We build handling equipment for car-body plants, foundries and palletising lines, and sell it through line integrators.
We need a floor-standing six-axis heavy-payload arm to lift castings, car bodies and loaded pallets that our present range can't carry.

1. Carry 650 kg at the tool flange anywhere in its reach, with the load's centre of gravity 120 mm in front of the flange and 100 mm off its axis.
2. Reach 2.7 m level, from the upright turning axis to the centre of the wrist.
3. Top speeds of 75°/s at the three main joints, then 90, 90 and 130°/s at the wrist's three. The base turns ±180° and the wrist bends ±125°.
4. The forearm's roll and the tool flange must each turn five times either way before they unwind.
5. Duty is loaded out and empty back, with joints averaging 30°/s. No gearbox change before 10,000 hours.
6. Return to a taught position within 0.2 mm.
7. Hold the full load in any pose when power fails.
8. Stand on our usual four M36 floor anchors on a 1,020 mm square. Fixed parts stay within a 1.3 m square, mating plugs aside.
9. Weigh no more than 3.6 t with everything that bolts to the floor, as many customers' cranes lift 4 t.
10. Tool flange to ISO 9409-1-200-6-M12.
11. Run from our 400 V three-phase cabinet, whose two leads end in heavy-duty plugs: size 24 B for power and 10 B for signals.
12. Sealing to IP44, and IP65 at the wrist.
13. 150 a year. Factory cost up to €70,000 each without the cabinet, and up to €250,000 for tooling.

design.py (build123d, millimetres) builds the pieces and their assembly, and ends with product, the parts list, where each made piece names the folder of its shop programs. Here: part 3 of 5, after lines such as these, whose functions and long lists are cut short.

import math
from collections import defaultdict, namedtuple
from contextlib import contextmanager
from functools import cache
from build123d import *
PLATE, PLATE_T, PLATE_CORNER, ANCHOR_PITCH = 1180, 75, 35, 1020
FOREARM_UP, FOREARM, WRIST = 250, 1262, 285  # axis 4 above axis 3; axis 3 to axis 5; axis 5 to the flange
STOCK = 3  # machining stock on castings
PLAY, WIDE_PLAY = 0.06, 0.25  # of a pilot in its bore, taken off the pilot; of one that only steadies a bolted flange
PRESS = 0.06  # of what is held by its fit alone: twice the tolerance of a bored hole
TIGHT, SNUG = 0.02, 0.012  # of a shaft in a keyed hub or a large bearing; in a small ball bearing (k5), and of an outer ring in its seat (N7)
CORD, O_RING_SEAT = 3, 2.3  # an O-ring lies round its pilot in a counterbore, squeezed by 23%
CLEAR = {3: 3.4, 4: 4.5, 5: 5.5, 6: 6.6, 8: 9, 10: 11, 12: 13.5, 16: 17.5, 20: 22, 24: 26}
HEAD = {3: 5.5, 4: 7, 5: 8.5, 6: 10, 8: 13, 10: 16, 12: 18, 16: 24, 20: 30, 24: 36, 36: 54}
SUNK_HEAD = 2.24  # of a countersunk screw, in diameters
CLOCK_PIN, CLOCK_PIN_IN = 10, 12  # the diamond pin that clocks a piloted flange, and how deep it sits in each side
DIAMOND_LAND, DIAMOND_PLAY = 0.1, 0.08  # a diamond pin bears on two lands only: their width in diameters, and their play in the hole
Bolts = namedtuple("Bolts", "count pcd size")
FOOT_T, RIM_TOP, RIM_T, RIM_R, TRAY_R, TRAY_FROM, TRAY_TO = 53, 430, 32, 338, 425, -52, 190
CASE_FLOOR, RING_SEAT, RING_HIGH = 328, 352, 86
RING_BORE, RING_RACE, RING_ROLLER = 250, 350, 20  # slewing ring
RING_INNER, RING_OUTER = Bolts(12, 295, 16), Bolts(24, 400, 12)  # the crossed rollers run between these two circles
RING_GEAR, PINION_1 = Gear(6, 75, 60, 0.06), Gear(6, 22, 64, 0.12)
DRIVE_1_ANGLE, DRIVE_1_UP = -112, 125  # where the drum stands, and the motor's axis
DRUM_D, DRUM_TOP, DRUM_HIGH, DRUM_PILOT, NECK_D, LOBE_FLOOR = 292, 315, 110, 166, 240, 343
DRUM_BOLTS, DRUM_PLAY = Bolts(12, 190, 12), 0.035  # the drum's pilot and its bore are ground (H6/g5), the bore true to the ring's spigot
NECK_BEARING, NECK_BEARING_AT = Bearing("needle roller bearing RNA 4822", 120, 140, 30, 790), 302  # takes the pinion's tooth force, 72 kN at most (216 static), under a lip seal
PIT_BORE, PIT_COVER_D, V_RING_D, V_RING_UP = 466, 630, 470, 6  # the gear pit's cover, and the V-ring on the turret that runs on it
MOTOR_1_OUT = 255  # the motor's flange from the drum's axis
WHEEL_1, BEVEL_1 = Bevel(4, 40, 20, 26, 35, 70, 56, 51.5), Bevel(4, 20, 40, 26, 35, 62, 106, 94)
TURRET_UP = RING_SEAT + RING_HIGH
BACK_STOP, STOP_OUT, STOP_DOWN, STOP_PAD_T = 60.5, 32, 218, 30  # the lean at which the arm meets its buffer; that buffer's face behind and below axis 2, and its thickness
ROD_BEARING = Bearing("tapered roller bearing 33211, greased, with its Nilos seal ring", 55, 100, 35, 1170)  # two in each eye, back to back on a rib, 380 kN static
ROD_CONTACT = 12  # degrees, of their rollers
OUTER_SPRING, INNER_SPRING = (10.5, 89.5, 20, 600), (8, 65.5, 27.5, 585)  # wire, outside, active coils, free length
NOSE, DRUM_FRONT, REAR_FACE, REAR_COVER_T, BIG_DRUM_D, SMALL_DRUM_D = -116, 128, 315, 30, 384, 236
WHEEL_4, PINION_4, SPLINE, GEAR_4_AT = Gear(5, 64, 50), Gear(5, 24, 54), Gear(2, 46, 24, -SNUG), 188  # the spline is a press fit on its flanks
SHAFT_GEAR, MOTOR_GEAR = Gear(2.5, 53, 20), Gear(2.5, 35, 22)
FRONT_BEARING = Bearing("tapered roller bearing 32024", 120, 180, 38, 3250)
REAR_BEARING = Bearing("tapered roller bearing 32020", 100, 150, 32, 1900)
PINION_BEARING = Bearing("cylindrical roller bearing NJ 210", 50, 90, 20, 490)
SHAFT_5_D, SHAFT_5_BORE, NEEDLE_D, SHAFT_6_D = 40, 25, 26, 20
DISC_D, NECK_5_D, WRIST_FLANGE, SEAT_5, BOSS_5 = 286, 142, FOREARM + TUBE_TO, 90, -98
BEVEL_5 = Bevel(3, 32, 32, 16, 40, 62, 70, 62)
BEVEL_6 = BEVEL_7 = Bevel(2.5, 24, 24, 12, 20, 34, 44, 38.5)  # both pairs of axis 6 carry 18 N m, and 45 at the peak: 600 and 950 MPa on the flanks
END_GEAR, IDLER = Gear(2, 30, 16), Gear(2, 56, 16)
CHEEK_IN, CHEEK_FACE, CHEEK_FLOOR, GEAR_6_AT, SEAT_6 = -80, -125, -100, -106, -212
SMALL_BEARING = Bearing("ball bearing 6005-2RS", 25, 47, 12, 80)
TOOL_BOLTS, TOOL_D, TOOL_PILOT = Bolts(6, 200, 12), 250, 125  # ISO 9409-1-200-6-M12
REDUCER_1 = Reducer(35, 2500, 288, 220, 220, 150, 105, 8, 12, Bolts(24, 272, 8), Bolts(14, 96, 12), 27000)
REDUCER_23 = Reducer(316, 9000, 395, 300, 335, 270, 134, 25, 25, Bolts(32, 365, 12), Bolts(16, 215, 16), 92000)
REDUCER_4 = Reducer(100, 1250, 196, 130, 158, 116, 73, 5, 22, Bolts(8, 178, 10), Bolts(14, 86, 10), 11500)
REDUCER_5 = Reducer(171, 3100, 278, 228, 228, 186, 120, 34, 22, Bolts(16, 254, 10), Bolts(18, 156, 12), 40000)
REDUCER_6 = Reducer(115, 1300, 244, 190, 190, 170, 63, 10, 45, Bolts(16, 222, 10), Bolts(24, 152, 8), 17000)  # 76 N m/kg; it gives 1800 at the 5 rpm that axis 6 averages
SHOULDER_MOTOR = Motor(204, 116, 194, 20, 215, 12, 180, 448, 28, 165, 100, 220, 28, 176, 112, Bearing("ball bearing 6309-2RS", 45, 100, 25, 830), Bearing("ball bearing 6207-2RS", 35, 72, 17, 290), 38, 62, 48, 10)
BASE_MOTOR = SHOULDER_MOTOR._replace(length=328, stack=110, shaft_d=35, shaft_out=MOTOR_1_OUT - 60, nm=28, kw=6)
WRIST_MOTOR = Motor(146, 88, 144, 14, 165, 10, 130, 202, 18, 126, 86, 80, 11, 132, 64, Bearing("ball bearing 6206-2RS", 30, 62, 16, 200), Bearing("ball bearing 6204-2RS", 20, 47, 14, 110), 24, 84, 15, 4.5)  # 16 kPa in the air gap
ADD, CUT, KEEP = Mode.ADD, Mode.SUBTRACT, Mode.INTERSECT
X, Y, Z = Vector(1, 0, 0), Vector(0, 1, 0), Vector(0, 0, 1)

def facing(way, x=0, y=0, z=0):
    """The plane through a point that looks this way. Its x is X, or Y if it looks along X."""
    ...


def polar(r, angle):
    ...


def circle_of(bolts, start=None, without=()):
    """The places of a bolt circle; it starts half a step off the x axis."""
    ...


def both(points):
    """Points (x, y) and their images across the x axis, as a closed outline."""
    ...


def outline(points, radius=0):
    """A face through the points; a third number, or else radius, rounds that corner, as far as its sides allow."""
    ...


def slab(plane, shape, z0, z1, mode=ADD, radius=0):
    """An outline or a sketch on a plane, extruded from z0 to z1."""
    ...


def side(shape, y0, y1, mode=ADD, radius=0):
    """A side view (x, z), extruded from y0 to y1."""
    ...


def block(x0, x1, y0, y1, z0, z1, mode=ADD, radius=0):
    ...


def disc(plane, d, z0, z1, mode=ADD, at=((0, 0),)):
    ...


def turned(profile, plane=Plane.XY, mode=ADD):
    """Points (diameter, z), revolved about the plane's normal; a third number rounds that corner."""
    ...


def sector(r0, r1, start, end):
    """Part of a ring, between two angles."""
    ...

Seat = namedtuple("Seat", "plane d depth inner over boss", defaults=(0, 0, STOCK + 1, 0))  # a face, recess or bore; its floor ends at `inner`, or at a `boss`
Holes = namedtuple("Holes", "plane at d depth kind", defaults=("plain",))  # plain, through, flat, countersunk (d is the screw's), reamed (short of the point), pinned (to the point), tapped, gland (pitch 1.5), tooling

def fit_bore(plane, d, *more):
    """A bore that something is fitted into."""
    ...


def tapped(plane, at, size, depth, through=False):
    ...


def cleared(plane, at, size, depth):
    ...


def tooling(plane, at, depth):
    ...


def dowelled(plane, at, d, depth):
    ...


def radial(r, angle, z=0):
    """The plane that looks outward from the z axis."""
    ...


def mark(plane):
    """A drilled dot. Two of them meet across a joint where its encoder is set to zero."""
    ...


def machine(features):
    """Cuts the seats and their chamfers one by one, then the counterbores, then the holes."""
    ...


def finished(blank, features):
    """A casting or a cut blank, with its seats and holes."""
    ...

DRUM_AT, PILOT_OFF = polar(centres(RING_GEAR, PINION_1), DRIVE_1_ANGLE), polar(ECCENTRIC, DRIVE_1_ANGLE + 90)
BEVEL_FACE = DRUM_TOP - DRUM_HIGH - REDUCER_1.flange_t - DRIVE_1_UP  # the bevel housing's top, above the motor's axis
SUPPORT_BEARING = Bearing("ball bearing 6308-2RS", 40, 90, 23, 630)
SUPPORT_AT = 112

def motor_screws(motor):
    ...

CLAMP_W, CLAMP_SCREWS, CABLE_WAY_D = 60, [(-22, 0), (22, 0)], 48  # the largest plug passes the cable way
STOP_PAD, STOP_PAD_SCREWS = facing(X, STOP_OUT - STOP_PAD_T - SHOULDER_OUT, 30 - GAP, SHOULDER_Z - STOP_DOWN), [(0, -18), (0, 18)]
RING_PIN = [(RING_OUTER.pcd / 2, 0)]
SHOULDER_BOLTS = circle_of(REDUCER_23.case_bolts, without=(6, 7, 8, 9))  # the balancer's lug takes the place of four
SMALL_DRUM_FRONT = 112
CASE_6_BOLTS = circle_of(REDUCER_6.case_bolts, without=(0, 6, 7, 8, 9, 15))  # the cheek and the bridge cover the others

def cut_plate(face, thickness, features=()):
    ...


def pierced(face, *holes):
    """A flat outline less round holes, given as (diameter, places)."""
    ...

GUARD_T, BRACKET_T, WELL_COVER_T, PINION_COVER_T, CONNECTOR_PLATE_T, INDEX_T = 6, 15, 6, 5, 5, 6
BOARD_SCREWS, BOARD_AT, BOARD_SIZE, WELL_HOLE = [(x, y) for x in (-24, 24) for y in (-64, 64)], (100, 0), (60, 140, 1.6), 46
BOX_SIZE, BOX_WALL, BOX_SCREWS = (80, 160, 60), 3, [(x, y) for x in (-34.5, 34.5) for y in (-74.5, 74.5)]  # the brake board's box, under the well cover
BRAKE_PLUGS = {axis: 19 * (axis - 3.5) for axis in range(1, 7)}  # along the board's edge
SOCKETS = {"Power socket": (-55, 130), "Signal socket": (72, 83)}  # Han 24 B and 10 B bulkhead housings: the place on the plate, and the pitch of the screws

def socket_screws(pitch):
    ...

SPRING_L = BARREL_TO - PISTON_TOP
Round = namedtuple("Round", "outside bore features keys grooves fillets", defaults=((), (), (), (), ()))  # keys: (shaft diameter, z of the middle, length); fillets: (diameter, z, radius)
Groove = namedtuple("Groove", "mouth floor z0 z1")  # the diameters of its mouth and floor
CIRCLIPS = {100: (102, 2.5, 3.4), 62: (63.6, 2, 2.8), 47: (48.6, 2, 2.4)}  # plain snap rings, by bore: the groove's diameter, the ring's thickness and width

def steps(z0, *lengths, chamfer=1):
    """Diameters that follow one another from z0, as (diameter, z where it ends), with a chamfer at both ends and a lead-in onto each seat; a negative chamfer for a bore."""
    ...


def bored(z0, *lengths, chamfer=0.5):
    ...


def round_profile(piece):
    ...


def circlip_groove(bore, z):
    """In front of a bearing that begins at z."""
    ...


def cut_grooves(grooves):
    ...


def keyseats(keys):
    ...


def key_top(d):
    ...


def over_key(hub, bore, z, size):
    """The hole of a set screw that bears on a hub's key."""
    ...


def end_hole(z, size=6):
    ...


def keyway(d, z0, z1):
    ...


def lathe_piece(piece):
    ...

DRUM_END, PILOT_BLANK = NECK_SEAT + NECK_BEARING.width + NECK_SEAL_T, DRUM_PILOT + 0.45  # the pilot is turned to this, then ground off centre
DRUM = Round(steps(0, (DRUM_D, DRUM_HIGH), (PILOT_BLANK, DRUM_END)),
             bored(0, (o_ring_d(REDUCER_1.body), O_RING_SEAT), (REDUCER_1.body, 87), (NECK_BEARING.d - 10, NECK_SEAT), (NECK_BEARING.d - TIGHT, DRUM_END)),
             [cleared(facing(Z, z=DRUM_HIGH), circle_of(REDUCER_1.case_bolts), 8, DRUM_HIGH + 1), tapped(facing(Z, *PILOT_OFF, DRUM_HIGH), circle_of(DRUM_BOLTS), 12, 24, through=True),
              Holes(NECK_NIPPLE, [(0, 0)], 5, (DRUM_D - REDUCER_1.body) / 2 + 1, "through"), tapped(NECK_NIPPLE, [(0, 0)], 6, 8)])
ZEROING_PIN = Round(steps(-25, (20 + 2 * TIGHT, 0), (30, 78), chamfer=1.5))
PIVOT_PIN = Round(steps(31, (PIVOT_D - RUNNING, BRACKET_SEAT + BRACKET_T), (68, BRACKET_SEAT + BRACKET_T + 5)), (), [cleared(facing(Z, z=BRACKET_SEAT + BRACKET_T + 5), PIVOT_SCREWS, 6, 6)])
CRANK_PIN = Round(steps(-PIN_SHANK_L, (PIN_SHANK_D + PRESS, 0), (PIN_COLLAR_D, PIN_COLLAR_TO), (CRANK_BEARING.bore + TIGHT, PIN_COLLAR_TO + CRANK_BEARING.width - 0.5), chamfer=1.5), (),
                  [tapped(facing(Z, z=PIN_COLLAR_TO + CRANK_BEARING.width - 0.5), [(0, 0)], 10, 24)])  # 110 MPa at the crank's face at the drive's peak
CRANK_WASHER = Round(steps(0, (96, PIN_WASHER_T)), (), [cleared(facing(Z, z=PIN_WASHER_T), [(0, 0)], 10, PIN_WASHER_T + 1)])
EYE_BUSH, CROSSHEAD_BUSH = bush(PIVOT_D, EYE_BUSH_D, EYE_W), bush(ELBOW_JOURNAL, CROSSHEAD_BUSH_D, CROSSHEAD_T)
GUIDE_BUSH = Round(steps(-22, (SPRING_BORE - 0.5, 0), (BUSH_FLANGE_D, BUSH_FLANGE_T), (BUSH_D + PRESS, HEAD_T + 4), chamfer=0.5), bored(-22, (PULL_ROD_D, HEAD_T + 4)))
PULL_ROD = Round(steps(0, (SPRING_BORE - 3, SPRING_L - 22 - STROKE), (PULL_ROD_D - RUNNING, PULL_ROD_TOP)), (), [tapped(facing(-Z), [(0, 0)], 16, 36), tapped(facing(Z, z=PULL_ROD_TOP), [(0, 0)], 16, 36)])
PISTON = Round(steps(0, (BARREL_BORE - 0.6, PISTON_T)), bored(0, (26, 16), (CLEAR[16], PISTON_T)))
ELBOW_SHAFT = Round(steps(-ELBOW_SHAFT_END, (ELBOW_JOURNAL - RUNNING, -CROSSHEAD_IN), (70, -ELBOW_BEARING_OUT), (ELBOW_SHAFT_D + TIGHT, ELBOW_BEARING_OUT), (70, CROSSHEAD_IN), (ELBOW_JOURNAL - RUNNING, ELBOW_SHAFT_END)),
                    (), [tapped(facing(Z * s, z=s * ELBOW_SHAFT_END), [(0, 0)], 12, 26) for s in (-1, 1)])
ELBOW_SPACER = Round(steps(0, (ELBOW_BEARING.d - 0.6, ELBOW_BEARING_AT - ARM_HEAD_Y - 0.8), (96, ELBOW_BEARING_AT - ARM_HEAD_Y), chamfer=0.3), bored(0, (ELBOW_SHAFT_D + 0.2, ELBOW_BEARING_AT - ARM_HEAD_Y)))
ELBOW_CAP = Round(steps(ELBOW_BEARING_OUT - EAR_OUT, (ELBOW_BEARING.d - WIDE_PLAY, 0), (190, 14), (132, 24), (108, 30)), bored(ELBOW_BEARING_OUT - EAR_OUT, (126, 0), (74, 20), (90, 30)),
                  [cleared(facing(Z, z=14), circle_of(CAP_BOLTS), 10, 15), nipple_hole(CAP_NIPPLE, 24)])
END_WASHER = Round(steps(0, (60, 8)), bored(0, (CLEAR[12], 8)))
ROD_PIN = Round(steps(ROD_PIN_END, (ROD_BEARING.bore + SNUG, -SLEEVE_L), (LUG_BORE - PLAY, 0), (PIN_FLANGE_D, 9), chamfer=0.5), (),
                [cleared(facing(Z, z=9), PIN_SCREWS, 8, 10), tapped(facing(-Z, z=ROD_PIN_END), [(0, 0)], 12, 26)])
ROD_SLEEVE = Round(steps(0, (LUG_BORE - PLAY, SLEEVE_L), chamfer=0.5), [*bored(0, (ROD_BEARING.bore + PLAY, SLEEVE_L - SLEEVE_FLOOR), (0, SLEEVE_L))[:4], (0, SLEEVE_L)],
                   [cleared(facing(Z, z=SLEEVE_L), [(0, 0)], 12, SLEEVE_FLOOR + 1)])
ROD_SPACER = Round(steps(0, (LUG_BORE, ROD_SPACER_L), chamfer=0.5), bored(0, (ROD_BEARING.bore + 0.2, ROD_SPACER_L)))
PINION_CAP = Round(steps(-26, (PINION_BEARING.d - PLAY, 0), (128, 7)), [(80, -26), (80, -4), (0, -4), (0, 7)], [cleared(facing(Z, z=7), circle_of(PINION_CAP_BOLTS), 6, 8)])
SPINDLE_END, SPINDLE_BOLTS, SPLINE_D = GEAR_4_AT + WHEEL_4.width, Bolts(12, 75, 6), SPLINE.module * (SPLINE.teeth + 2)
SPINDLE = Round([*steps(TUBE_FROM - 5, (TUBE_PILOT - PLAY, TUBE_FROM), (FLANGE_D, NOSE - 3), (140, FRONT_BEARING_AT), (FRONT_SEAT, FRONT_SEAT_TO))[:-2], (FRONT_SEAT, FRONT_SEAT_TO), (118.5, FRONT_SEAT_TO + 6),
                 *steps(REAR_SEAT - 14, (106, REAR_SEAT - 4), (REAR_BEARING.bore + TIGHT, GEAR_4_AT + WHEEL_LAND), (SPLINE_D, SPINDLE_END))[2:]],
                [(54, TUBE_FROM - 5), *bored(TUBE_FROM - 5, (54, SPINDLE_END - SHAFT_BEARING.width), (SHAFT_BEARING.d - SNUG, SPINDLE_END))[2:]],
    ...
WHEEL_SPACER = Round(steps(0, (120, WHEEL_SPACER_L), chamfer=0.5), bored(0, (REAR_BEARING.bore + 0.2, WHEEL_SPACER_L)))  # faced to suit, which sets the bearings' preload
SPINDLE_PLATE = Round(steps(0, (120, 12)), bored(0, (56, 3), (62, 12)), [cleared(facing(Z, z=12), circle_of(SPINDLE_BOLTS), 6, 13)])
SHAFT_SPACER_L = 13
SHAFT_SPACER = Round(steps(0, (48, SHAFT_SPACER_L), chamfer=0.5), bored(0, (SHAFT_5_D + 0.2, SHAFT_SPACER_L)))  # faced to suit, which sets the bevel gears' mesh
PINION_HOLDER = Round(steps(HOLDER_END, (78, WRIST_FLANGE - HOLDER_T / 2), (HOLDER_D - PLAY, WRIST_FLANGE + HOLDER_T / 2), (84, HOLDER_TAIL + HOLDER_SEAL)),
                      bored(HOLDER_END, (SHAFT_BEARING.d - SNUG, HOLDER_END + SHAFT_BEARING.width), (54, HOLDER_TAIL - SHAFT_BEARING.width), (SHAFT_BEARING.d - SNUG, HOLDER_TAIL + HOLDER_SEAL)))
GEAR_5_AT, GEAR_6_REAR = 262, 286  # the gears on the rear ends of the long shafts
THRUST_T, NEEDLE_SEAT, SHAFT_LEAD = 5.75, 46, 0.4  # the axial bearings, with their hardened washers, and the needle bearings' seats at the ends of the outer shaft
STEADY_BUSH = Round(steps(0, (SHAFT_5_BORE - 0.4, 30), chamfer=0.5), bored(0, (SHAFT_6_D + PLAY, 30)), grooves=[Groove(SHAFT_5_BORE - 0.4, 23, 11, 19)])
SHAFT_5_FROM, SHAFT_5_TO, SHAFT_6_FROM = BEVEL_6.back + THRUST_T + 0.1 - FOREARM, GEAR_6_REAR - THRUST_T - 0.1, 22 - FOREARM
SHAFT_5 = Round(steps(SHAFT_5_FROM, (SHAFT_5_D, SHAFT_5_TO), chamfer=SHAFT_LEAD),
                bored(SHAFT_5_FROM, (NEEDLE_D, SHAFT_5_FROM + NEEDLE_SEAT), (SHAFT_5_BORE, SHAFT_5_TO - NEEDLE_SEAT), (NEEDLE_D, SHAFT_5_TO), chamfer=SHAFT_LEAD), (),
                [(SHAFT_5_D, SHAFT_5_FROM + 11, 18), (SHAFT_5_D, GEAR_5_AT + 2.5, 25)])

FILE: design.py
SHAFT_6 = Round(steps(SHAFT_6_FROM, (SHAFT_6_D, GEAR_6_REAR + SHAFT_GEAR.width), chamfer=SHAFT_LEAD), (), [end_hole(GEAR_6_REAR + SHAFT_GEAR.width)],
                [(SHAFT_6_D, SHAFT_6_FROM + 12, 18), (SHAFT_6_D, GEAR_6_REAR + 9, 18)])


def wrist_shaft(bevel, tight):
    """From a bevel gear's apex outward: that gear, two bearings and a spur gear."""
    seat, spur = SMALL_BEARING.bore + SNUG, -GEAR_6_AT
    return Round(steps(bevel.back - 20, (bevel.bore + tight, bevel.back), (seat, 62), (30, -BOSS_5 - SMALL_BEARING.width), (seat, spur), (20 + TIGHT, spur + END_GEAR.width), chamfer=0.5), (),
                 [end_hole(spur + END_GEAR.width)], [(bevel.bore, bevel.back - 10, 18), (20, spur + 8, 14)])


CENTRE_SHAFT, CROSS_SHAFT = wrist_shaft(BEVEL_6, SNUG), wrist_shaft(BEVEL_7, 0)  # the cross shaft is pushed into its gear inside the housing
IDLER_PIN = Round(steps(-19, (20 + 2 * TIGHT, 0), (26, 7), (20 + SNUG, 21), chamfer=0.5), (), [end_hole(21)])
OUTPUT_6 = SEAT_6 + REDUCER_6.flange_at - REDUCER_6.length
TOOL_T = WRIST + OUTPUT_6
TOOL_FLANGE = Round(steps(-4, (TOOL_D, TOOL_T), chamfer=1.5), [(REDUCER_6.carrier, -4), (REDUCER_6.carrier, 0), (0, 0), (0, TOOL_T - 11), (TOOL_PILOT, TOOL_T - 11), (TOOL_PILOT, TOOL_T - 3), (TOOL_PILOT + 16, TOOL_T - 3), (TOOL_PILOT + 16, TOOL_T)],
                    [tapped(facing(Z, z=TOOL_T), circle_of(TOOL_BOLTS), 12, TOOL_T + 4, through=True), dowelled(facing(Z, z=TOOL_T), [(TOOL_BOLTS.pcd / 2, 0)], 12, 16), tapped(facing(-Z), circle_of(REDUCER_6.out_bolts), 8, 12),
                     mark(radial(TOOL_D / 2, 180, 5))])


def make_reducer_drum():
    with BuildPart() as drum:
        add(lathe_piece(DRUM))
        turned([(DRUM_PILOT - DRUM_PLAY, DRUM_HIGH), (DRUM_PILOT + 4, DRUM_HIGH), (DRUM_PILOT + 4, DRUM_END), (DRUM_PILOT - DRUM_PLAY, DRUM_END)], facing(Z, *PILOT_OFF), CUT)
    return drum.part


def make_zeroing_pin():
    return lathe_piece(ZEROING_PIN)


def make_pivot_pin():
    return lathe_piece(PIVOT_PIN)


def make_crank_pin():
    return lathe_piece(CRANK_PIN)


def make_crank_washer():
    return lathe_piece(CRANK_WASHER)


def make_eye_bush():
    return lathe_piece(EYE_BUSH)


def make_crosshead_bush():
    return lathe_piece(CROSSHEAD_BUSH)


def make_guide_bush():
    return lathe_piece(GUIDE_BUSH)


def make_pull_rod():
    return lathe_piece(PULL_ROD)


def make_piston():
    return lathe_piece(PISTON)


def make_elbow_shaft():
    return lathe_piece(ELBOW_SHAFT)


def make_elbow_spacer():
    return lathe_piece(ELBOW_SPACER)


def make_elbow_cap():
    return lathe_piece(ELBOW_CAP)


def make_end_washer():
    return lathe_piece(END_WASHER)


def make_rod_pin():
    return lathe_piece(ROD_PIN)


def make_rod_sleeve():
    return lathe_piece(ROD_SLEEVE)


def make_rod_spacer():
    return lathe_piece(ROD_SPACER)


def make_pinion_cap():
    return lathe_piece(PINION_CAP)


def make_spindle():
    with BuildPart() as spindle:
        add(lathe_piece(SPINDLE))
        slab(Plane.XY, Face(Wire.make_circle(SPLINE_D)) - gear_outline(SPLINE), SPINDLE_END - SPLINE.width, SPINDLE_END, CUT)
    return spindle.part


def make_shaft_spacer():
    return lathe_piece(SHAFT_SPACER)


def make_wheel_spacer():
    return lathe_piece(WHEEL_SPACER)


def make_spindle_plate():
    return lathe_piece(SPINDLE_PLATE)


def make_pinion_holder():
    return lathe_piece(PINION_HOLDER)


def make_outer_drive_shaft():
    return lathe_piece(SHAFT_5)


def make_inner_drive_shaft():
    return lathe_piece(SHAFT_6)


def make_steady_bush():
    return lathe_piece(STEADY_BUSH)


def make_centre_shaft():
    return lathe_piece(CENTRE_SHAFT)


def make_cross_shaft():
    return lathe_piece(CROSS_SHAFT)


def make_idler_pin():
    return lathe_piece(IDLER_PIN)


def make_tool_flange():
    return lathe_piece(TOOL_FLANGE)


def spring(size):
    wire, outside, *_ = size
    return lathe_piece(Round(steps(0, (outside, SPRING_L), chamfer=0), bored(0, (outside - 2 * wire, SPRING_L), chamfer=0)))


def make_outer_spring():
    return spring(OUTER_SPRING)


def make_inner_spring():
    return spring(INNER_SPRING)


# ================================================================ gears: a tooth and the keyway lie on +x
PRESSURE = math.radians(20)

def half_tooth(module, teeth, r, thinned=0):
    """Half the angle that an involute tooth takes at radius r."""
    pitch = module * teeth / 2
    roll = math.acos(min(1, pitch * math.cos(PRESSURE) / r))
    return (math.pi / 2 - thinned / module) / teeth + math.tan(PRESSURE) - PRESSURE - math.tan(roll) + roll


def gear_outline(gear):
    m, z = gear.module, gear.teeth
    root, tip = m * (z / 2 - 1.25), m * (z / 2 + 1)
    low = max(m * z / 2 * math.cos(PRESSURE), root + 0.33 * m)
    radii = [low + (tip - low) * f for f in (0, 0.15, 0.4, 0.7, 1)]
    edges = []
    for k in range(z):
        def at(r, angle):
            return Vector(*polar(r, math.degrees(angle) + 360 * k / z))

        foot = min(half_tooth(m, z, low, gear.thinned) + 0.24 * m / root, 0.97 * math.pi / z)
        rising, falling = ([at(r, s * half_tooth(m, z, r, gear.thinned)) for r in radii] for s in (-1, 1))
        rise, fall = Edge.make_spline(rising), Edge.make_spline(falling)
        edges += [Edge.make_tangent_arc(rising[0], -rise.tangent_at(0), at(root, -foot)), rise, Edge.make_three_point_arc(rising[-1], at(tip, 0), falling[-1]), fall,
                  Edge.make_tangent_arc(falling[0], -fall.tangent_at(0), at(root, foot)), Edge.make_line(at(root, foot), at(root, 2 * math.pi / z - foot))]
    face = Face(Wire(edges))
    return face if face.normal_at().Z > 0 else -face


def tip_d(gear):
    return gear.module * (gear.teeth + 2)


def spline_outline():
    """The corners of the broach that cuts the spline into its wheel."""
    m, z = SPLINE.module, SPLINE.teeth
    flank = [(r, math.degrees(half_tooth(m, z, r))) for r in (m * (z / 2 + k) for k in (-1.05, -0.35, 0.4, 1.15))]
    return [polar(r, a + 360 * k / z) for k in range(z) for r, a in [*((r, -a) for r, a in flank), *flank[::-1]]]


Toothed = namedtuple("Toothed", "gear blank teeth_from key splined", defaults=(0, False))


def spur_gear(piece):
    gear, blank, z0, key, splined = piece
    with BuildPart() as wheel:
        turned(round_profile(blank._replace(outside=[(d - 5 * gear.module * (d == tip_d(gear)), z) for d, z in blank.outside])))
        slab(Plane.XY, gear_outline(gear), z0, z0 + gear.width)
        if blank.bore:
            turned([(0, blank.bore[0][1]), *blank.bore, (0, blank.bore[-1][1])], mode=CUT)
        cut_grooves(blank.grooves)
        if key:
            keyway(key, blank.outside[0][1], blank.outside[-1][1])
        if splined:
            slab(Plane.XY, spline_outline(), z0, z0 + gear.width, CUT)
        machine(blank.features)
    return wheel.part


def plain_gear(gear, bore, tight=0):
    return Toothed(gear, Round(steps(0, (tip_d(gear), gear.width), chamfer=0), bored(0, (bore - tight, gear.width))), 0, bore)


OUTPUT_1 = DRIVE_1_UP + BEVEL_FACE - REDUCER_1.flange_at + REDUCER_1.length
TEETH_1 = RING_SEAT + 4 - OUTPUT_1
OUTPUT_4 = REAR_FACE + REDUCER_4.flange_at - REDUCER_4.length
TEETH_4 = OUTPUT_4 - GEAR_4_AT - WHEEL_4.width - 2
PINION_BEARING_AT = SMALL_DRUM_FRONT + 26
JOURNAL_1 = NECK_BEARING.bore - 0.02  # the needles run on it; the hob runs out in the groove above
AXIS_1_PINION = Toothed(PINION_1, Round([(49, -4), (50 - PLAY, -3.5), (50 - PLAY, 0), (JOURNAL_1 - 1, 0), (JOURNAL_1, 0.5), (JOURNAL_1, TEETH_1), (tip_d(PINION_1), TEETH_1), (tip_d(PINION_1), TEETH_1 + PINION_1.width)],
                                        (), [tapped(facing(-Z), circle_of(REDUCER_1.out_bolts), 12, 24)], grooves=[Groove(JOURNAL_1, 112, TEETH_1 - 13, TEETH_1)]), TEETH_1)
AXIS_4_PINION = Toothed(PINION_4, Round(steps(-4, (50 - PLAY, 0), (104, TEETH_4), (tip_d(PINION_4), TEETH_4 + PINION_4.width), (58, OUTPUT_4 - PINION_BEARING_AT - PINION_BEARING.width),
                                              (PINION_BEARING.bore + TIGHT, OUTPUT_4 - PINION_BEARING_AT), chamfer=0.5), (), [tapped(facing(-Z), circle_of(REDUCER_4.out_bolts), 10, 20)]), TEETH_4)
PULLER_HOLES = circle_of(Bolts(4, 220, 8))
AXIS_4_WHEEL = Toothed(WHEEL_4, Round(steps(0, (tip_d(WHEEL_4), WHEEL_4.width), chamfer=0), bored(0, (SPLINE_D - 7.5, WHEEL_4.width), chamfer=0),
                                      [*(Holes(face.offset(STOCK), PULLER_HOLES, 16, 11) for face in (facing(-Z), facing(Z, z=WHEEL_4.width))), tooling(facing(-Z), PULLER_HOLES, WHEEL_4.width),
                                       *fit_bore(facing(-Z), REAR_BEARING.bore, WHEEL_4.width - SPLINE.width)]), 0, splined=True)
MOTOR_PINION = Toothed(MOTOR_GEAR, Round(steps(0, (tip_d(MOTOR_GEAR), MOTOR_GEAR.width), (42, 48), chamfer=0), bored(0, (WRIST_MOTOR.shaft_d, 48)),
                                         [over_key(42, WRIST_MOTOR.shaft_d, 34, 6)]), 0, WRIST_MOTOR.shaft_d)
HUB_5 = SPINDLE_END + SHAFT_SPACER_L - GEAR_5_AT
OUTER_SHAFT_GEAR = Toothed(SHAFT_GEAR, Round(steps(HUB_5, (62, 0), (tip_d(SHAFT_GEAR), SHAFT_GEAR.width), chamfer=0), bored(HUB_5, (SHAFT_5_D - TIGHT, SHAFT_GEAR.width)),
                                             [over_key(62, SHAFT_5_D, HUB_5 / 2, 6)]), 0, SHAFT_5_D)
INNER_SHAFT_GEAR = plain_gear(SHAFT_GEAR, SHAFT_6_D, tight=TIGHT)
WRIST_GEAR, IDLER_BEARING = plain_gear(END_GEAR, 20), WRIST_MOTOR.rear
WRIST_IDLER = Toothed(IDLER, Round(steps(-4, (60, 0), (tip_d(IDLER), IDLER.width), (60, IDLER.width + 2), chamfer=0),  # its bearing lies between a circlip and a lip
                                   bored(-4, (IDLER_BEARING.d - SNUG, 1 + IDLER_BEARING.width), (41, IDLER.width + 2)), grooves=[circlip_groove(IDLER_BEARING.d, 1)]), 0)


def make_turret_pinion():
    return spur_gear(AXIS_1_PINION)


def make_forearm_pinion():
    return spur_gear(AXIS_4_PINION)


def make_forearm_wheel():
    return spur_gear(AXIS_4_WHEEL)


def make_motor_pinion():
    return spur_gear(MOTOR_PINION)


def make_outer_shaft_gear():
    return spur_gear(OUTER_SHAFT_GEAR)


def make_inner_shaft_gear():
    return spur_gear(INNER_SHAFT_GEAR)


def make_wrist_gear():
    return spur_gear(WRIST_GEAR)


def make_wrist_idler():
    return spur_gear(WRIST_IDLER)


def hub_screw(bevel):
    return over_key(bevel.hub, bevel.bore, bevel.screw, 6 if bevel.bore > 20 else 4)


def bevel_gear(bevel):
    """A stock bevel gear: the apex is the origin, the hub lies toward +z. Each pair is a left-hand gear and a right-hand wheel; their spiral teeth are drawn straight"""
    m, z = bevel.module, bevel.teeth
    cone = math.atan2(z, bevel.mate)
    sin, cos, pitch = math.sin(cone), math.cos(cone), m * z / 2
    apex, small = pitch / math.tan(cone), 1 - bevel.face * sin / pitch

    def heel(height):
        """Radius and z of a point on the back cone."""
        return pitch + height * cos, apex - height * sin

    flank = [(heel(h)[0] / heel(h)[1], half_tooth(m, z / cos, pitch / cos + h, 0.1 * m) / cos) for h in (-1.25 * m, -0.4 * m, 0.35 * m, m)]
    tooth = [(r, -a) for r, a in flank] + flank[::-1]
    star = [polar(r, math.degrees(a) + 360 * k / z) for k in range(z) for r, a in tooth]
    (tip_r, tip_z), (back_r, back_z) = heel(1.2 * m), heel(-2 * m)
    with BuildPart() as gear:
        loft([Face(Wire.make_polygon([(x * h, y * h, h) for x, y in star])) for h in (small * tip_z - 1, back_z + 1)], ruled=True)
        turned([(0, small * back_z), (2 * small * back_r, small * back_z), (2 * small * tip_r, small * tip_z), (2 * tip_r, tip_z), (2 * back_r, back_z), (0, back_z)], mode=KEEP)
        disc(Plane.XY, bevel.hub, back_z - 1, bevel.back)
        disc(Plane.XY, bevel.bore - SNUG, 0, bevel.back, CUT)
        keyway(bevel.bore, 0, bevel.back)
        machine([hub_screw(bevel)])
    return gear.part


# ================================================================ servomotors (z from the flange's face toward the encoder)


def bearing_at(motor):
    """The front bearing lies behind the seal and a circlip."""
    return 5.5 + CIRCLIPS[motor.front.d][1]


def shield_at(motor):
    return motor.length - motor.tail


def shield_t(motor):
    return motor.rear.width + 6


def stack_at(motor):
    return shield_at(motor) - 6 - motor.winding - motor.stack


def brake_t(motor):
    return round(0.42 * motor.tail)


def brake_screws(motor):
    return circle_of(Bolts(3, 0.68 * motor.room, 5), start=90)


def cap_screws(motor):
    return [(x * (motor.rib / 2 - 11), y * (motor.across / 2 - 8)) for x in (-1, 1) for y in (-1, 1)]


Socket = namedtuple("Socket", "name body flange pitch screw axis lead_hole")  # an angled socket on a square flange; axis: the height of its plug
SIGNAL_SOCKET = Socket("Signal connector", 26, 38, 31, 3, 18, 14)  # M23
POWER_SOCKET, MAIN_SOCKET = SIGNAL_SOCKET._replace(name="Power connector"), Socket("Main power connector", 40, 53, 44, 4, 26, 20)  # M23 and M40
SHIELD_ANGLES, CLIP_HOLES, CAP_HOLES = (0, 90, 180), [(-30, 0), (30, 0)], [(0, -92), (0, 92)]


def connectors(motor):
    """The power and the signal socket, each with the plane on which it stands."""
    pair = ((POWER_SOCKET, -22, 32), (SIGNAL_SOCKET, 22, 32)) if motor is WRIST_MOTOR else ((MAIN_SOCKET, -26, 42), (SIGNAL_SOCKET, 30, 42))
    return [(size, Plane((x, -motor.across / 2, motor.length - back), X, -Y)) for size, x, back in pair]


def connector_screws(size):
    return [(x * size.pitch / 2, y * size.pitch / 2) for x in (-1, 1) for y in (-1, 1)]


def shield_screw(motor):
    """Size and length of the three countersunk screws that go through the housing into the shield's rim, and take the brake's torque in shear."""
    return (4, 16) if motor is WRIST_MOTOR else (6, 25)


def shield_screw_planes(motor):
    return [radial(motor.across / 2, a, shield_at(motor) + shield_t(motor) / 2) for a in SHIELD_ANGLES]


def motor_section(motor):
    a, rib = motor.across / 2, motor.rib / 2
    with BuildSketch() as section:
        Circle(motor.core / 2)
        add([outline(both([(a, rib), (-a, rib)]), 5), outline(both([(rib, a), (-rib, a)]), 5)])
    return section.faces()[0]


def motor_turning(motor):
    """What the lathe cuts: the flange's face and pilot, and the bore."""
    front, stator = motor.front, stack_at(motor)
    outside = [(motor.pilot - PLAY - 1, -5), (motor.pilot - PLAY, -4.5), (motor.pilot - PLAY, 0), (1.42 * motor.across, 0), (1.42 * motor.across, motor.length)]
    bore = bored(-5, (front.d - SNUG, bearing_at(motor) + front.width), (front.d - 12, 12 + front.width), (motor.stator - 6, stator), (motor.stator, shield_at(motor)), (motor.room, motor.length))
    return Round(outside, bore, grooves=[circlip_groove(front.d, bearing_at(motor))])


@cache
def motor_casting(motor):
    a, front = motor.across / 2, motor.front
    with BuildPart() as housing:
        slab(Plane.XY, motor_section(motor), 4, motor.length + STOCK)
        slab(Plane.XY, both([(a - 1, a - 1), (1 - a, a - 1)]), -STOCK, motor.flange_t, radius=0.09 * motor.across)
        disc(Plane.XY, motor.pilot + 2 * STOCK, -5 - STOCK, 0)
        turned([(0, -10), (front.d - 12, -10), (front.d - 12, 12 + front.width), (motor.stator - 6, 12 + front.width), (motor.stator - 6, shield_at(motor) + STOCK),
                (motor.room - 6, shield_at(motor) + STOCK), (motor.room - 6, motor.length + 10), (0, motor.length + 10)], mode=CUT)
    return housing.part


def motor_housing_features(motor):
    wall, a, (screw, _) = (motor.across - motor.room) / 2, motor.across / 2, shield_screw(motor)
    features = [cleared(facing(-Z), motor_screws(motor), motor.screw, motor.flange_t + 1), tapped(facing(Z, z=motor.length), cap_screws(motor), 5, 11)]
    for size, plane in connectors(motor):
        features += [Holes(plane, [(0, 0)], size.lead_hole, wall + 10, "through"), tapped(plane, connector_screws(size), size.screw, 2 * size.screw - 1.5)]
    features += [Holes(plane, [(0, 0)], screw, wall + 1, "countersunk") for plane in shield_screw_planes(motor)]
    if motor is SHOULDER_MOTOR:  # for a lifting eye, and for cable clips
        features += [tapped(radial(a, 90, 112), [(0, 0)], 8, 10), *(tapped(facing(X * s, s * a, 0, 400), CLIP_HOLES, 6, 8) for s in (-1, 1))]
    return features


def motor_housing(motor):
    with BuildPart() as housing:
        add(motor_casting(motor))
        turned(round_profile(motor_turning(motor)), mode=KEEP)
        cut_grooves(motor_turning(motor).grooves)
        machine(motor_housing_features(motor))
    return housing.part


def make_shoulder_motor_housing():
    return motor_housing(SHOULDER_MOTOR)


def make_base_motor_housing():
    return motor_housing(BASE_MOTOR)


def make_wrist_motor_housing():
    return motor_housing(WRIST_MOTOR)


def lead_hole(motor):
    return 0, 12 - motor.room / 2


def motor_shield(motor):
    t, rear = shield_t(motor), motor.rear
    top, (screw, length) = facing(Z, z=t), shield_screw(motor)
    deep = length + 3 - (motor.across - motor.room) / 2
    holes = [tapped(top, brake_screws(motor), 5, 12), Holes(top, [lead_hole(motor)], 15, t + 1, "through"), *(tapped(radial(motor.room / 2, a, t / 2), [(0, 0)], screw, deep) for a in SHIELD_ANGLES)]
    return Round(steps(0, (motor.room - PLAY, t)), bored(0, (rear.d - SNUG, rear.width), (rear.d - 10, t)), holes)


def make_main_motor_shield():
    return lathe_piece(motor_shield(SHOULDER_MOTOR))


def make_wrist_motor_shield():
    return lathe_piece(motor_shield(WRIST_MOTOR))


@cache
def motor_cap_casting(motor):
    a, rib = motor.across / 2, motor.rib / 2
    with BuildPart() as cap:
        slab(Plane.XY, motor_section(motor), -STOCK, motor.cap)
        recess = both([(a - 20, rib - 14), (rib - 14, a - 20), (14 - rib, a - 20), (20 - a, rib - 14)])
        slab(Plane.XY, recess, motor.cap - 0.15 * motor.cap, motor.cap + 1, CUT, radius=6)
        turned([(0, -STOCK), (motor.room - 6, -STOCK), (motor.room - 10, 0.6 * motor.cap, 4), (0, 0.6 * motor.cap)], mode=CUT)
    return cap.part


def motor_cap_features(motor):
    top = facing(Z, z=motor.cap)
    return [Seat(facing(-Z), 1.2 * motor.across, 0, motor.room - 20), Holes(top, cap_screws(motor), 10, motor.cap - 11, "flat"), cleared(facing(Z, z=11), cap_screws(motor), 5, 12),
            *[tapped(top, CAP_HOLES, 6, 8)] * (motor is not WRIST_MOTOR)]  # for a puller


def make_main_motor_cap():
    return finished(motor_cap_casting(SHOULDER_MOTOR), motor_cap_features(SHOULDER_MOTOR))


def make_wrist_motor_cap():
    return finished(motor_cap_casting(WRIST_MOTOR), motor_cap_features(WRIST_MOTOR))


ENCODER_BORE, ENCODER_STUB, ENCODER_T, ENCODER_SCREWS = 12, 13, 20, [(-34, 0), (34, 0)]


def drive_key(motor):
    return motor.shaft_d, 22 - motor.shaft_out, 36


def draw_screw(motor):
    """It draws a gear onto the shaft, so that no force passes the bearings, and holds a sun gear there."""
    return 6 if motor is WRIST_MOTOR else 12


def brake_key(motor):
    return 20, shield_at(motor) + shield_t(motor) + brake_t(motor) / 2, 18 if motor is WRIST_MOTOR else 28


def motor_shaft(motor):
    front, rear, brake_end = motor.front, motor.rear, shield_at(motor) + shield_t(motor) + brake_t(motor)
    support = [(SUPPORT_BEARING.bore + SNUG, SUPPORT_BEARING.width + SUPPORT_AT - MOTOR_1_OUT)] * (motor is BASE_MOTOR)
    seat = BEVEL_1.back - MOTOR_1_OUT if support else 48 - motor.shaft_out if motor is WRIST_MOTOR else -8
    return Round(steps(-motor.shaft_out, (motor.shaft_d + TIGHT, seat), *support, (front.bore + SNUG, bearing_at(motor) + front.width), (front.bore + 8 + PRESS, shield_at(motor)),
                       *[(rear.bore + SNUG, shield_at(motor) + shield_t(motor))] * (rear.bore > 20), (20 + SNUG, brake_end), (ENCODER_BORE - 0.04, brake_end + ENCODER_STUB), chamfer=0.5),
                 (), [end_hole(brake_end + ENCODER_STUB, 5), tapped(facing(-Z, z=-motor.shaft_out), [(0, 0)], draw_screw(motor), 2 * draw_screw(motor) + 3)], [drive_key(motor), brake_key(motor)])


def make_shoulder_motor_shaft():
    return lathe_piece(motor_shaft(SHOULDER_MOTOR))


def make_base_motor_shaft():
    return lathe_piece(motor_shaft(BASE_MOTOR))


def make_wrist_motor_shaft():
    return lathe_piece(motor_shaft(WRIST_MOTOR))


def make_brake_board():
    """Gives each of the six brakes its fuse and its clamp."""
    w, length, t = BOARD_SIZE
    return cut_plate(pierced(outline(both([(w / 2, length / 2), (-w / 2, length / 2)])), (4.3, BOARD_SCREWS)), t)


# ================================================================ bought pieces, drawn simply
def ring(bore, d, z0, z1):
    with BuildPart() as part:
        turned([(bore, z0), (d, z0), (d, z1), (bore, z1)])
    return part.part


def socket(size, z0, z1):
    slab(Plane.XY, [polar(0.46 * size, a) for a in range(0, 360, 60)], z0, z1, CUT)


def cap_screw(size, length):
    head = HEAD[size]
    with BuildPart() as screw:
        turned([(0, -length), (size - 1, -length), (size, 0.5 - length), (size, 0), (head, 0), (head, 0.9 * size), (head - 0.2 * size, size), (0, size)])
        socket(size, 0.45 * size, size)
    return screw.part


def countersunk_screw(size, length):
    head = SUNK_HEAD * size
    with BuildPart() as screw:
        turned([(0, -length), (size - 1, -length), (size, 0.5 - length), (size, (size - head) / 2), (head, 0), (0, 0)])
        socket(0.8 * size, -0.4 * size, 0)
    return screw.part


def anchor():
    """It goes on 300 into the floor"""
    with BuildPart() as screw:
        disc(Plane.XY, 36, -PLATE_T - 6, 0)
        slab(Plane.XY, [polar(31.7, a) for a in range(0, 360, 60)], 0, 30)
        turned([(0, -100), (70, -100), (70, 25), (53, 30), (0, 30)], mode=KEEP)
        disc(Plane.XY, 36, 30, 36)
    return screw.part


def set_screw(size, length):
    with BuildPart() as screw:
        disc(Plane.XY, size, -length, 0)
        socket(0.6 * size, -3, 0)
    return screw.part


def oil_plug():
    with BuildPart() as plug:
        turned([(0, -14), (20, -14), (20, 0), (34, 0), (34, 5, 2), (0, 5)])
        socket(12, -3, 5)
    return plug.part


def grease_nipple():
    with BuildPart() as nipple:
        turned([(0, -5), (6, -5), (6, 3), (4.6, 5), (4.6, 6.5), (6.5, 8, 1), (4, 10.5), (0, 10.5)])
        slab(Plane.XY, [polar(4, a) for a in range(0, 360, 60)], 0, 3)
    return nipple.part


def dowel(d, length):
    return lathe_piece(Round(steps(0, (d, length), chamfer=0.1 * d)))


def diamond_pin(d, length, seated):
    """Round where it is pressed in. Above that it holds across y only, and leaves the distance along x to a round dowel or a spigot."""
    land = DIAMOND_LAND * d / 2
    with BuildPart() as pin:
        add(lathe_piece(Round(steps(0, (d + SNUG, seated), (d - DIAMOND_PLAY, length), chamfer=0.1 * d))))
        for s in (-1, 1):
            slab(Plane.XY, both([(s * d / 3, 0), (s * land, d / 2), (s * d, d / 2)]), seated, length, CUT)
    return pin.part


def o_ring(bore):
    with BuildPart() as part:
        Torus((bore + CORD) / 2, CORD / 2)
    return part.part


def circlip(bore):
    groove, t, width = CIRCLIPS[bore]
    with BuildPart() as part:
        slab(Plane.XY, sector(groove / 2 - width, groove / 2, 8, 352), -t, 0)
    return part.part


def raceway(size, gap=0):
    """Where the rings part. It is conical in the rod's bearings, which alone keep the rod in its forks."""
    middle, rise = size.bore + 0.45 * (size.d - size.bore) + gap, size.width * math.tan(math.radians(ROD_CONTACT)) * (size is ROD_BEARING)
    return [(middle + rise, size.width), (middle - rise, 0)]


def inner_ring(size):
    with BuildPart() as inner:
        corner = [(size.bore + 5, 0), (size.bore, 2.5)] if size is FRONT_BEARING else [(size.bore, 0)]
        turned([*corner, (size.bore, size.width), *raceway(size)])
    return inner.part


def outer_ring(size):
    with BuildPart() as outer:
        turned([(size.d, 0), (size.d, size.width), *raceway(size, 0.1)])
    return outer.part


def shaft_seal(bore, d, width):
    """The lip looks toward +z."""
    s = min(1, (d - bore) / 20)
    with BuildPart() as seal:
        turned([(bore + 6 * s, 0), (d, 0), (d, width), (d - 4 * s, width), (d - 4 * s, 2 * s), (bore + 7 * s, 2 * s), (bore + 3 * s, width - 2 * s), (bore - 0.3 * s, width - 3 * s), (bore + s, 3 * s)])
    return seal.part


def v_ring():
    """As stretched on the turret, whose z it has; the lip is drawn 0.15 into the pit's cover."""
    d, track = V_RING_D, RIM_TOP + PINION_COVER_T - TURRET_UP - 0.15
    with BuildPart() as seal:
        turned([(d, 0.5), (d + 12, track), (d + 14, track + 1), (d + 5, 0.5), (d + 9, 1), (d + 9, V_RING_UP), (d, V_RING_UP)])
    return seal.part


def parallel_key(width, high, length):
    with BuildPart() as key:
        with BuildSketch():
            SlotOverall(length, width)
        extrude(amount=high)
    return key.part


def slewing_inner():
    with BuildPart() as inner:
        turned([(RING_BORE, 0), (RING_RACE - 0.1, 0), (RING_RACE - 0.1, RING_HIGH - 8), (RING_BORE, RING_HIGH - 8)])
        machine([cleared(facing(Z, z=RING_HIGH - 8), circle_of(RING_INNER), 16, RING_HIGH)])
    return inner.part


def slewing_outer():
    under, size = facing(-Z, z=6), RING_OUTER.size
    with BuildPart() as outer:
        slab(Plane.XY, gear_outline(RING_GEAR), 6, 6 + RING_GEAR.width)
        disc(Plane.XY, 430, 6, RING_HIGH)
        disc(Plane.XY, RING_RACE, 0, RING_HIGH, CUT)
        machine([Holes(under, circle_of(RING_OUTER), HEAD[size] + 2, 17, "flat"), cleared(under, circle_of(RING_OUTER), size, RING_HIGH), Holes(facing(Z, z=RING_HIGH), RING_PIN, CLOCK_PIN, CLOCK_PIN_IN + 1, "flat")])
    return outer.part


def case_holes(reducer):
    return {REDUCER_23: SHOULDER_BOLTS, REDUCER_6: CASE_6_BOLTS}.get(reducer) or circle_of(reducer.case_bolts)


def reducer_case(reducer):
    """z runs from the input side to the output face."""
    r, size = reducer, reducer.case_bolts.size
    flange_top, end = r.flange_at + r.flange_t, max(r.length - (24 if r is REDUCER_23 else 6), r.flange_at + r.flange_t)
    nose = [(r.body - PLAY, flange_top), (r.body - PLAY, end)] if end > flange_top else []
    with BuildPart() as case:
        turned([(r.carrier, 0), (r.pilot - PLAY, 0), (r.pilot - PLAY, r.flange_at), (r.d, r.flange_at), (r.d, flange_top), *nose, (r.carrier, end)])
        holes = case_holes(r)
        machine([tapped(facing(Z, z=r.flange_at + 18), holes, size, 19, through=True) if r is REDUCER_6 else cleared(facing(Z, z=flange_top), holes, size, r.flange_t + 1)])
        if r is REDUCER_23:  # the heads of the screws that hold it together
            heads = circle_of(Bolts(24, (r.body + r.carrier) / 2, 10))
            disc(Plane.XY, HEAD[10], end, end + 10, at=heads)
            disc(Plane.XY, 9, end + 4, end + 10, CUT, at=heads)
    return case.part


INPUT_D = {REDUCER_1: 44, REDUCER_23: 56, REDUCER_4: 38, REDUCER_5: 48, REDUCER_6: 36}
SUN_GEAR = {REDUCER_23: (90, 16), REDUCER_4: (3, 3)}  # how far it reaches past the motor's shaft, and the floor under its screw
OUT_SCREW = {REDUCER_1: (90, 20), REDUCER_23: (140, 32), REDUCER_4: (70, 16), REDUCER_6: (40, 10)}  # length, and how far it stands out of the carrier


def out_screw_seat(reducer):
    length, out = OUT_SCREW[reducer]
    return reducer.length + out - length


def reducer_carrier(reducer):
    r, size = reducer, reducer.out_bolts.size
    with BuildPart() as carrier:
        turned([(INPUT_D[r] + 0.1, 0), (r.carrier - 0.1, 0), (r.carrier - 0.1, r.length), (50, r.length), (50, r.length - 5), (0, r.length - 5), (0, r.length - 9), (INPUT_D[r] + 0.1, r.length - 9)])
        if r is REDUCER_4:
            disc(Plane.XY, 14, 0, r.length, CUT)  # room for the sun gear's screw
        if r is REDUCER_5:
            disc(Plane.XY, BEVEL_5.hub + 4, 0, 16, CUT)  # room for the bevel wheel's hub
        if r is REDUCER_6:
            disc(Plane.XY, 76, 0, 6, CUT)  # room for the bevel gears
        if r in OUT_SCREW:
            machine([Holes(facing(-Z), circle_of(r.out_bolts), HEAD[size] + 2, out_screw_seat(r), "flat"), cleared(facing(-Z), circle_of(r.out_bolts), size, r.length + 1)])
        else:
            machine([Holes(facing(Z, z=r.length), circle_of(r.out_bolts), size, 24, "flat")])
    return carrier.part


def input_gear(reducer, motor):
    """The sun gear of a reducer, on the motor's shaft; z as the motor's."""
    (reach, floor), screw = SUN_GEAR[reducer], draw_screw(motor)
    with BuildPart() as gear:
        end, mouth, bore = -motor.shaft_out, 48 - motor.shaft_out, motor.shaft_d + TIGHT - SNUG
        turned([(0, end - reach), (INPUT_D[reducer], end - reach), (INPUT_D[reducer], mouth), (bore, mouth), (bore, end), (0, end)])
        keyway(motor.shaft_d, end, mouth)
        disc(Plane.XY, CLEAR[screw], end - reach, end, CUT)
        disc(Plane.XY, HEAD[screw] + 2, end - reach - 1, end - floor, CUT)
    return gear.part


def input_shaft(reducer, bevel, face):
    """The input shaft of a reducer whose input side lies at `face`; z as its bevel gear's."""
    with BuildPart() as shaft:
        turned([(0, bevel.back - 22), (bevel.bore, bevel.back - 22), (bevel.bore, bevel.back), (INPUT_D[reducer], bevel.back), (INPUT_D[reducer], face + reducer.length - 10), (0, face + reducer.length - 10)])
        keyseats([stub_key(bevel)])
    return shaft.part


def stub_key(bevel):
    return bevel.bore, bevel.back - min(18, bevel.bore) / 2 - 1, min(18, bevel.bore)


def stator(motor):
    gap, end, w = motor.rotor, motor.stack, motor.winding
    with BuildPart() as part:
        turned([(gap + 1, 0), (gap + 8, 0), (gap + 8, -w, 5), (motor.stator - 10, -w, 5), (motor.stator - 10, 0), (motor.stator - 0.04, 0),
                (motor.stator - 0.04, end), (motor.stator - 10, end), (motor.stator - 10, end + w, 5), (gap + 8, end + w, 5), (gap + 8, end), (gap + 1, end)])
    return part.part


def rotor(motor):
    return ring(motor.front.bore + 8, motor.rotor, 0, motor.stack)


def brake_body(motor):
    t, d = brake_t(motor), motor.room - 22
    with BuildPart() as body:
        turned([(d - 46, 0), (d, 0), (d, t), (30, t), (30, t - 9), (d - 46, t - 9)])
        block(-12, 12, -d, 10 - d / 2, 0, t, CUT)
        top = facing(Z, z=t)
        machine([Holes(top, brake_screws(motor), 10, t - 20, "flat"), cleared(top, brake_screws(motor), 5, t + 1), Holes(top, ENCODER_SCREWS, 3, 8, "flat")])
    return body.part


def brake_disc(motor):
    t = brake_t(motor)
    with BuildPart() as part:
        turned([(20, 1), (36, 1), (36, 8), (motor.room - 69, 8), (motor.room - 69, 14), (36, 14), (36, t - 10), (20, t - 10)])
        keyway(20, 0, t)
    return part.part


def encoder_body():
    with BuildPart() as body:
        turned([(20.5, 0), (78, 0), (78, 2), (56, 2), (56, ENCODER_T), (11, ENCODER_T), (11, 18), (20.5, 18)])
        machine([cleared(facing(Z, z=2), ENCODER_SCREWS, 3, 3)])
    return body.part


def encoder_hub():
    with BuildPart() as hub:
        turned([(ENCODER_BORE, 1), (20.4, 1), (20.4, ENCODER_STUB + 3), (CLEAR[5], ENCODER_STUB + 3), (CLEAR[5], ENCODER_STUB), (ENCODER_BORE, ENCODER_STUB)])
    return hub.part


def encoder_board():
    with BuildPart() as board:
        turned([(11, ENCODER_T), (54, ENCODER_T), (54, ENCODER_T + 1.6), (11, ENCODER_T + 1.6)])
        block(-6, 6, 8, 20, ENCODER_T + 1.6, ENCODER_T + 3)
        block(-9, 9, -22, -15, ENCODER_T + 1.6, ENCODER_T + 5)
    return board.part


CONTACTS = 9  # where the motor's leads end on its socket


def connector(size):
    """An angled socket with its plug; the cable leaves toward -y."""
    d, plug = size.body, facing(-Y, z=size.axis)
    with BuildPart() as part:
        block(-size.flange / 2, size.flange / 2, -size.flange / 2, size.flange / 2, 0, 3, radius=3)
        turned([(0, 3), (d, 3), (d, size.axis + d / 2, 5), (0, size.axis + d / 2)])
        for across, start, end in ((0.88, 0.3, 1.2), (1.1, 1.2, 1.8), (0.8, 1.8, 2.5)):
            disc(plug, round(across * d), start * d, end * d)
        disc(plug, round(0.58 * d), d / 2, 2.5 * d, CUT)
        disc(Plane.XY, size.lead_hole, 0, CONTACTS, CUT)
        machine([cleared(facing(Z, z=3), connector_screws(size), size.screw, 4)])
    return part.part


def han_socket(name):
    half = SOCKETS[name][1] / 2
    with BuildPart() as part:
        block(-half - 5, half + 5, -21.5, 21.5, 0, 4, radius=3)
        block(5.5 - half, half - 5.5, -21, 21, 4, 28, radius=4)
        block(10.5 - half, half - 10.5, -16, 16, 14, 28, CUT, radius=2)
        machine([cleared(facing(Z, z=4), socket_screws(2 * half), 4, 5)])
    return part.part


FORK_BUFFER_SIZE = ([(-32, 0), (42, 0), (42, 42), (-32, 42)], 170, [(0, -45), (0, 45)], 10, 15)
BUMPER_SIZE = ([(-46, 0), (74, 0), (74, 40), (20, 52), (8, 80), (-46, 80)], 84, [(0, -22), (0, 22)], 10, 15)
ARM_BUFFER_SIZE = ([(-26, 0), (26, 0), (24, STOP_PAD_T), (-24, STOP_PAD_T)], 64, STOP_PAD_SCREWS, 8, 8)
WRIST_BUFFER_SIZE = ([(-28, 0), (20, 0), (20, 26), (-12, 26)], 60, [(0, -16), (0, 16)], 8, 10)


def buffer(points, width, screws, size, seat):
    """An elastomer buffer on a steel sole: its side view, and counterbored holes."""
    with BuildPart() as part:
        side(points, -width / 2, width / 2, radius=5)
        top = max(p[1] for p in points)
        machine([Holes(facing(Z, z=top), screws, HEAD[size] + 2, top - seat, "flat"), cleared(facing(Z, z=seat), screws, size, seat + 1)])
    return part.part


def turret_bumper():
    """Two blocks on one sole, with a seam between them and a pocket in the lower one."""
    with BuildPart() as part:
        add(buffer(*BUMPER_SIZE))
        block(18, 21, -50, 50, 8, 90, CUT)
        block(32, 64, -50, -34, 10, 32, CUT, radius=3)
    return part.part


def cable_hood():
    """A saddle, which is set over the cables once they are laid."""
    with BuildPart() as hood:
        block(-CLAMP_W / 2, CLAMP_W / 2, -14, 12, 0, 42, radius=4)
        side([(-14, -5, 0), (14, -5, 0), (14, 30), (-14, 30)], -20, 20, CUT, radius=6)
        machine([Holes(facing(Z, z=42), CLAMP_SCREWS, 10.5, 7, "flat"), cleared(facing(Z, z=35), CLAMP_SCREWS, 6, 36)])
    return hood.part


def grommet(hole, wall, lip, bore=0):
    bore = bore or hole - lip
    with BuildPart() as part:
        turned([(bore, -4), (hole + lip, -4), (hole + lip, 0), (hole, 0), (hole, wall), (hole + lip, wall), (hole + lip, wall + 4), (bore, wall + 4)])
    return part.part


CLIP_BORE, CLIP_OUT, CLIP_T = 32, 30, 2  # its rubber lining grips the bundle; its eye lies this far along x from its screw


def harness_clip(size):
    with BuildPart() as part:
        eye = [(CLIP_OUT, CLIP_BORE / 2 + CLIP_T)]
        block(-12, CLIP_OUT, -10, 10, 0, CLIP_T)
        disc(Plane.XZ, CLIP_BORE + 2 * CLIP_T - 0.2, -10, 10, at=eye)
        disc(Plane.XZ, CLIP_BORE - 0.2, -11, 11, CUT, at=eye)
        disc(Plane.XY, CLEAR[size], 0, CLIP_T, CUT)
    return part.part


GLANDS = {"Brake gland": (12, 5, [(20, y) for y in BRAKE_PLUGS.values()]), "Feed gland": (16, 10, [(-20, 0)])}  # thread, cable, and the places in the box's floor


def brake_box():
    """z runs from its rim, on the well cover, to its floor."""
    w, length, deep = BOX_SIZE
    with BuildPart() as box:
        block(-w / 2, w / 2, -length / 2, length / 2, 0, deep, radius=6)
        block(BOX_WALL - w / 2, w / 2 - BOX_WALL, BOX_WALL - length / 2, length / 2 - BOX_WALL, 0, deep - BOX_WALL, CUT, radius=3)
        disc(Plane.XY, 9, 0, deep - 1, at=BOX_SCREWS)
        machine([Holes(facing(-Z), BOX_SCREWS, 4, 10, "flat"), *(Holes(facing(Z, z=deep), at, d, BOX_WALL + 1, "through") for d, _, at in GLANDS.values())])
    return box.part


def cable_gland(name):
    d, bore, _ = GLANDS[name]
    with BuildPart() as gland:
        turned([(bore, -6), (d, -6), (d, 0), (d + 2, 0), (d + 2, 18, 3), (bore, 18)])
        for z0, z1 in ((0, 4), (7, 14)):
            slab(Plane.XY, [polar((d + 4.5) / 2, a) for a in range(0, 360, 60)], z0, z1)
        disc(Plane.XY, bore, -6, 18, CUT)
    return gland.part


def earth_lug():
    """The wire leaves toward +y."""
    with BuildPart() as part:
        disc(Plane.XY, 13, 0, 1)
        block(-2, 2, 0, 12, 0, 1)
        disc(facing(Y, z=3.6), 7, 9, 20)
        disc(facing(Y, z=3.6), 5.2, 10, 20, CUT)
        disc(Plane.XY, 6.4, 0, 1, CUT)
    return part.part


def pillar():
    with BuildPart() as part:
        slab(Plane.XY, [polar(4, a) for a in range(0, 360, 60)], 0, 20)
        disc(Plane.XY, 4, 0, 20, CUT)
    return part.part


# ================================================================ where each copy stands, on which body, and when it goes in
places, bodies, joins, order, joints, couples, springs, cables = defaultdict(list), {"base": []}, [], [], [], [], [], []
open_steps = [order]
FLIP = Rot(180, 0, 0)


def numbers(vector):
    return [round(v, 4) for v in vector]


def point(at, x=0, y=0, z=0):
    return numbers((at * Pos(x, y, z)).position)


def way_of(at, local=Z):
    return (at * Pos(local)).position - at.position


def on(frame, plane):
    return frame * plane.location


def along(at, z):
    return at * Pos(0, 0, z)


def place(piece, at, body, **held):
    """Adds a copy, and its joins (press=copy, glue=copy); gives its name."""
    places[piece].append(at)
    copy = f"{piece}-{len(places[piece])}"
    bodies.setdefault(body, []).append(copy)
    joins.extend([copy, other, kind] for kind, other in held.items() if other)
    return copy


def step(copies, way, travel):
    open_steps[-1].append({"put": copies, "from": numbers(way), "travel": travel} if open_steps[-1] else {"put": copies})


def fit(piece, at, body, way=Z, travel=80, **held):
    """Places a copy that comes from `way`, in its own axes."""
    copy = place(piece, at, body, **held)
    step([copy], way_of(at, way), travel)
    return copy

@contextmanager
def group(name, way, travel):
    """What is fitted inside is built on a bench, then put in as one."""
    open_steps.append([])
    yield
    order.append({"group": name, "steps": open_steps.pop()})
    step(["@" + name], way, travel)


def screws(size, length, face, at, body, travel=0):
    """Socket cap screws, grade 12.9, whose heads bear on `face`. Every thread takes thread locker, which seals it too."""
    step([place(f"Screw M{size}x{length}", face * Pos(x, y), body) for x, y in at], way_of(face), travel or length + 5)


def flange_screws(length, face, bolts, body):
    """Screws beside a tube: each comes in from the side, then along its axis."""
    for x, y in circle_of(bolts):
        copy = place(f"Screw M{bolts.size}x{length}", face * Pos(x, y), body)
        open_steps[-1].append({"put": [copy], "path": [numbers(way_of(face) * (length + 5)), numbers(way_of(face, Vector(x, y)))]})


def plugs(face, at, body):
    step([place("Set screw M10x10", face * Pos(x, y), body) for x, y in at], way_of(face), 15)


def nipple(at, body):
    fit("Grease nipple", at, body, travel=10)


def seal(pilot, face, body):
    """Lays an O-ring into its counterbore. Joints without an O-ring (rear cover, wrist cover, motor caps, the drum's top) take flange sealant."""
    fit(f"O-ring {pilot}x{CORD}", along(face, -O_RING_SEAT / 2), body, travel=10)


def dowels(d, length, floor, at, body, seat):
    step([place(f"Dowel {d}x{length}", floor * Pos(x, y), body, press=seat) for x, y in at], way_of(floor), length)


def diamond(d, length, floor, at, toward, body, seat):
    """A diamond pin, its flats turned toward the round dowel or the spigot that it works with."""
    turn = math.degrees(math.atan2(toward[1] - at[1], toward[0] - at[0]))
    fit(f"Diamond pin {d}x{length}", floor * Pos(*at) * Rot(0, 0, turn), body, travel=length, press=seat)


def clock_dowel(face, at, body, seat):
    diamond(CLOCK_PIN, 2 * CLOCK_PIN_IN, along(face, -CLOCK_PIN_IN), *at, (0, 0), body, seat)


def lock(hole, bore, at, body, then=0):
    """A set screw in a hub, tightened on the key; in a case, it comes in along the axis first."""
    room = hole.plane.origin.X - key_top(bore)
    length = max(k for k in (4, 6, 8, 10, 12) if k <= room)
    copy = place(f"Set screw M{hole.d}x{length}", on(at, hole.plane.offset(length - room)), body)
    open_steps[-1].append({"put": [copy], "path": [numbers(way_of(at, X) * 52), numbers(way_of(at) * then)][:2 if then else 1]})


def bevel(name, size, at, body, shaft, travel, then=0):
    gear = fit(name, at, body, -Z, travel, press=shaft)
    lock(hub_screw(size), size.bore, at, body, then)
    return gear


def end_screw(end, body):
    fit("Gear washer", end, body, travel=10)
    screws(6, 12, along(end, 1.5), [(0, 0)], body)


def earth(at, body):
    fit("Earth lug", at, body, travel=10)
    screws(6, 10, along(at, 1), [(0, 0)], body)


def bearing(name, at, inner, outer, way=Z, travel=80):
    """inner and outer: the body of that ring, and the copy that it is pressed on or into."""
    rings = [place(f"{name} {which} ring", at, body, press=seat) for which, (body, seat) in (("inner", inner), ("outer", outer))]
    step(rings, way_of(at, way), travel)
    return rings
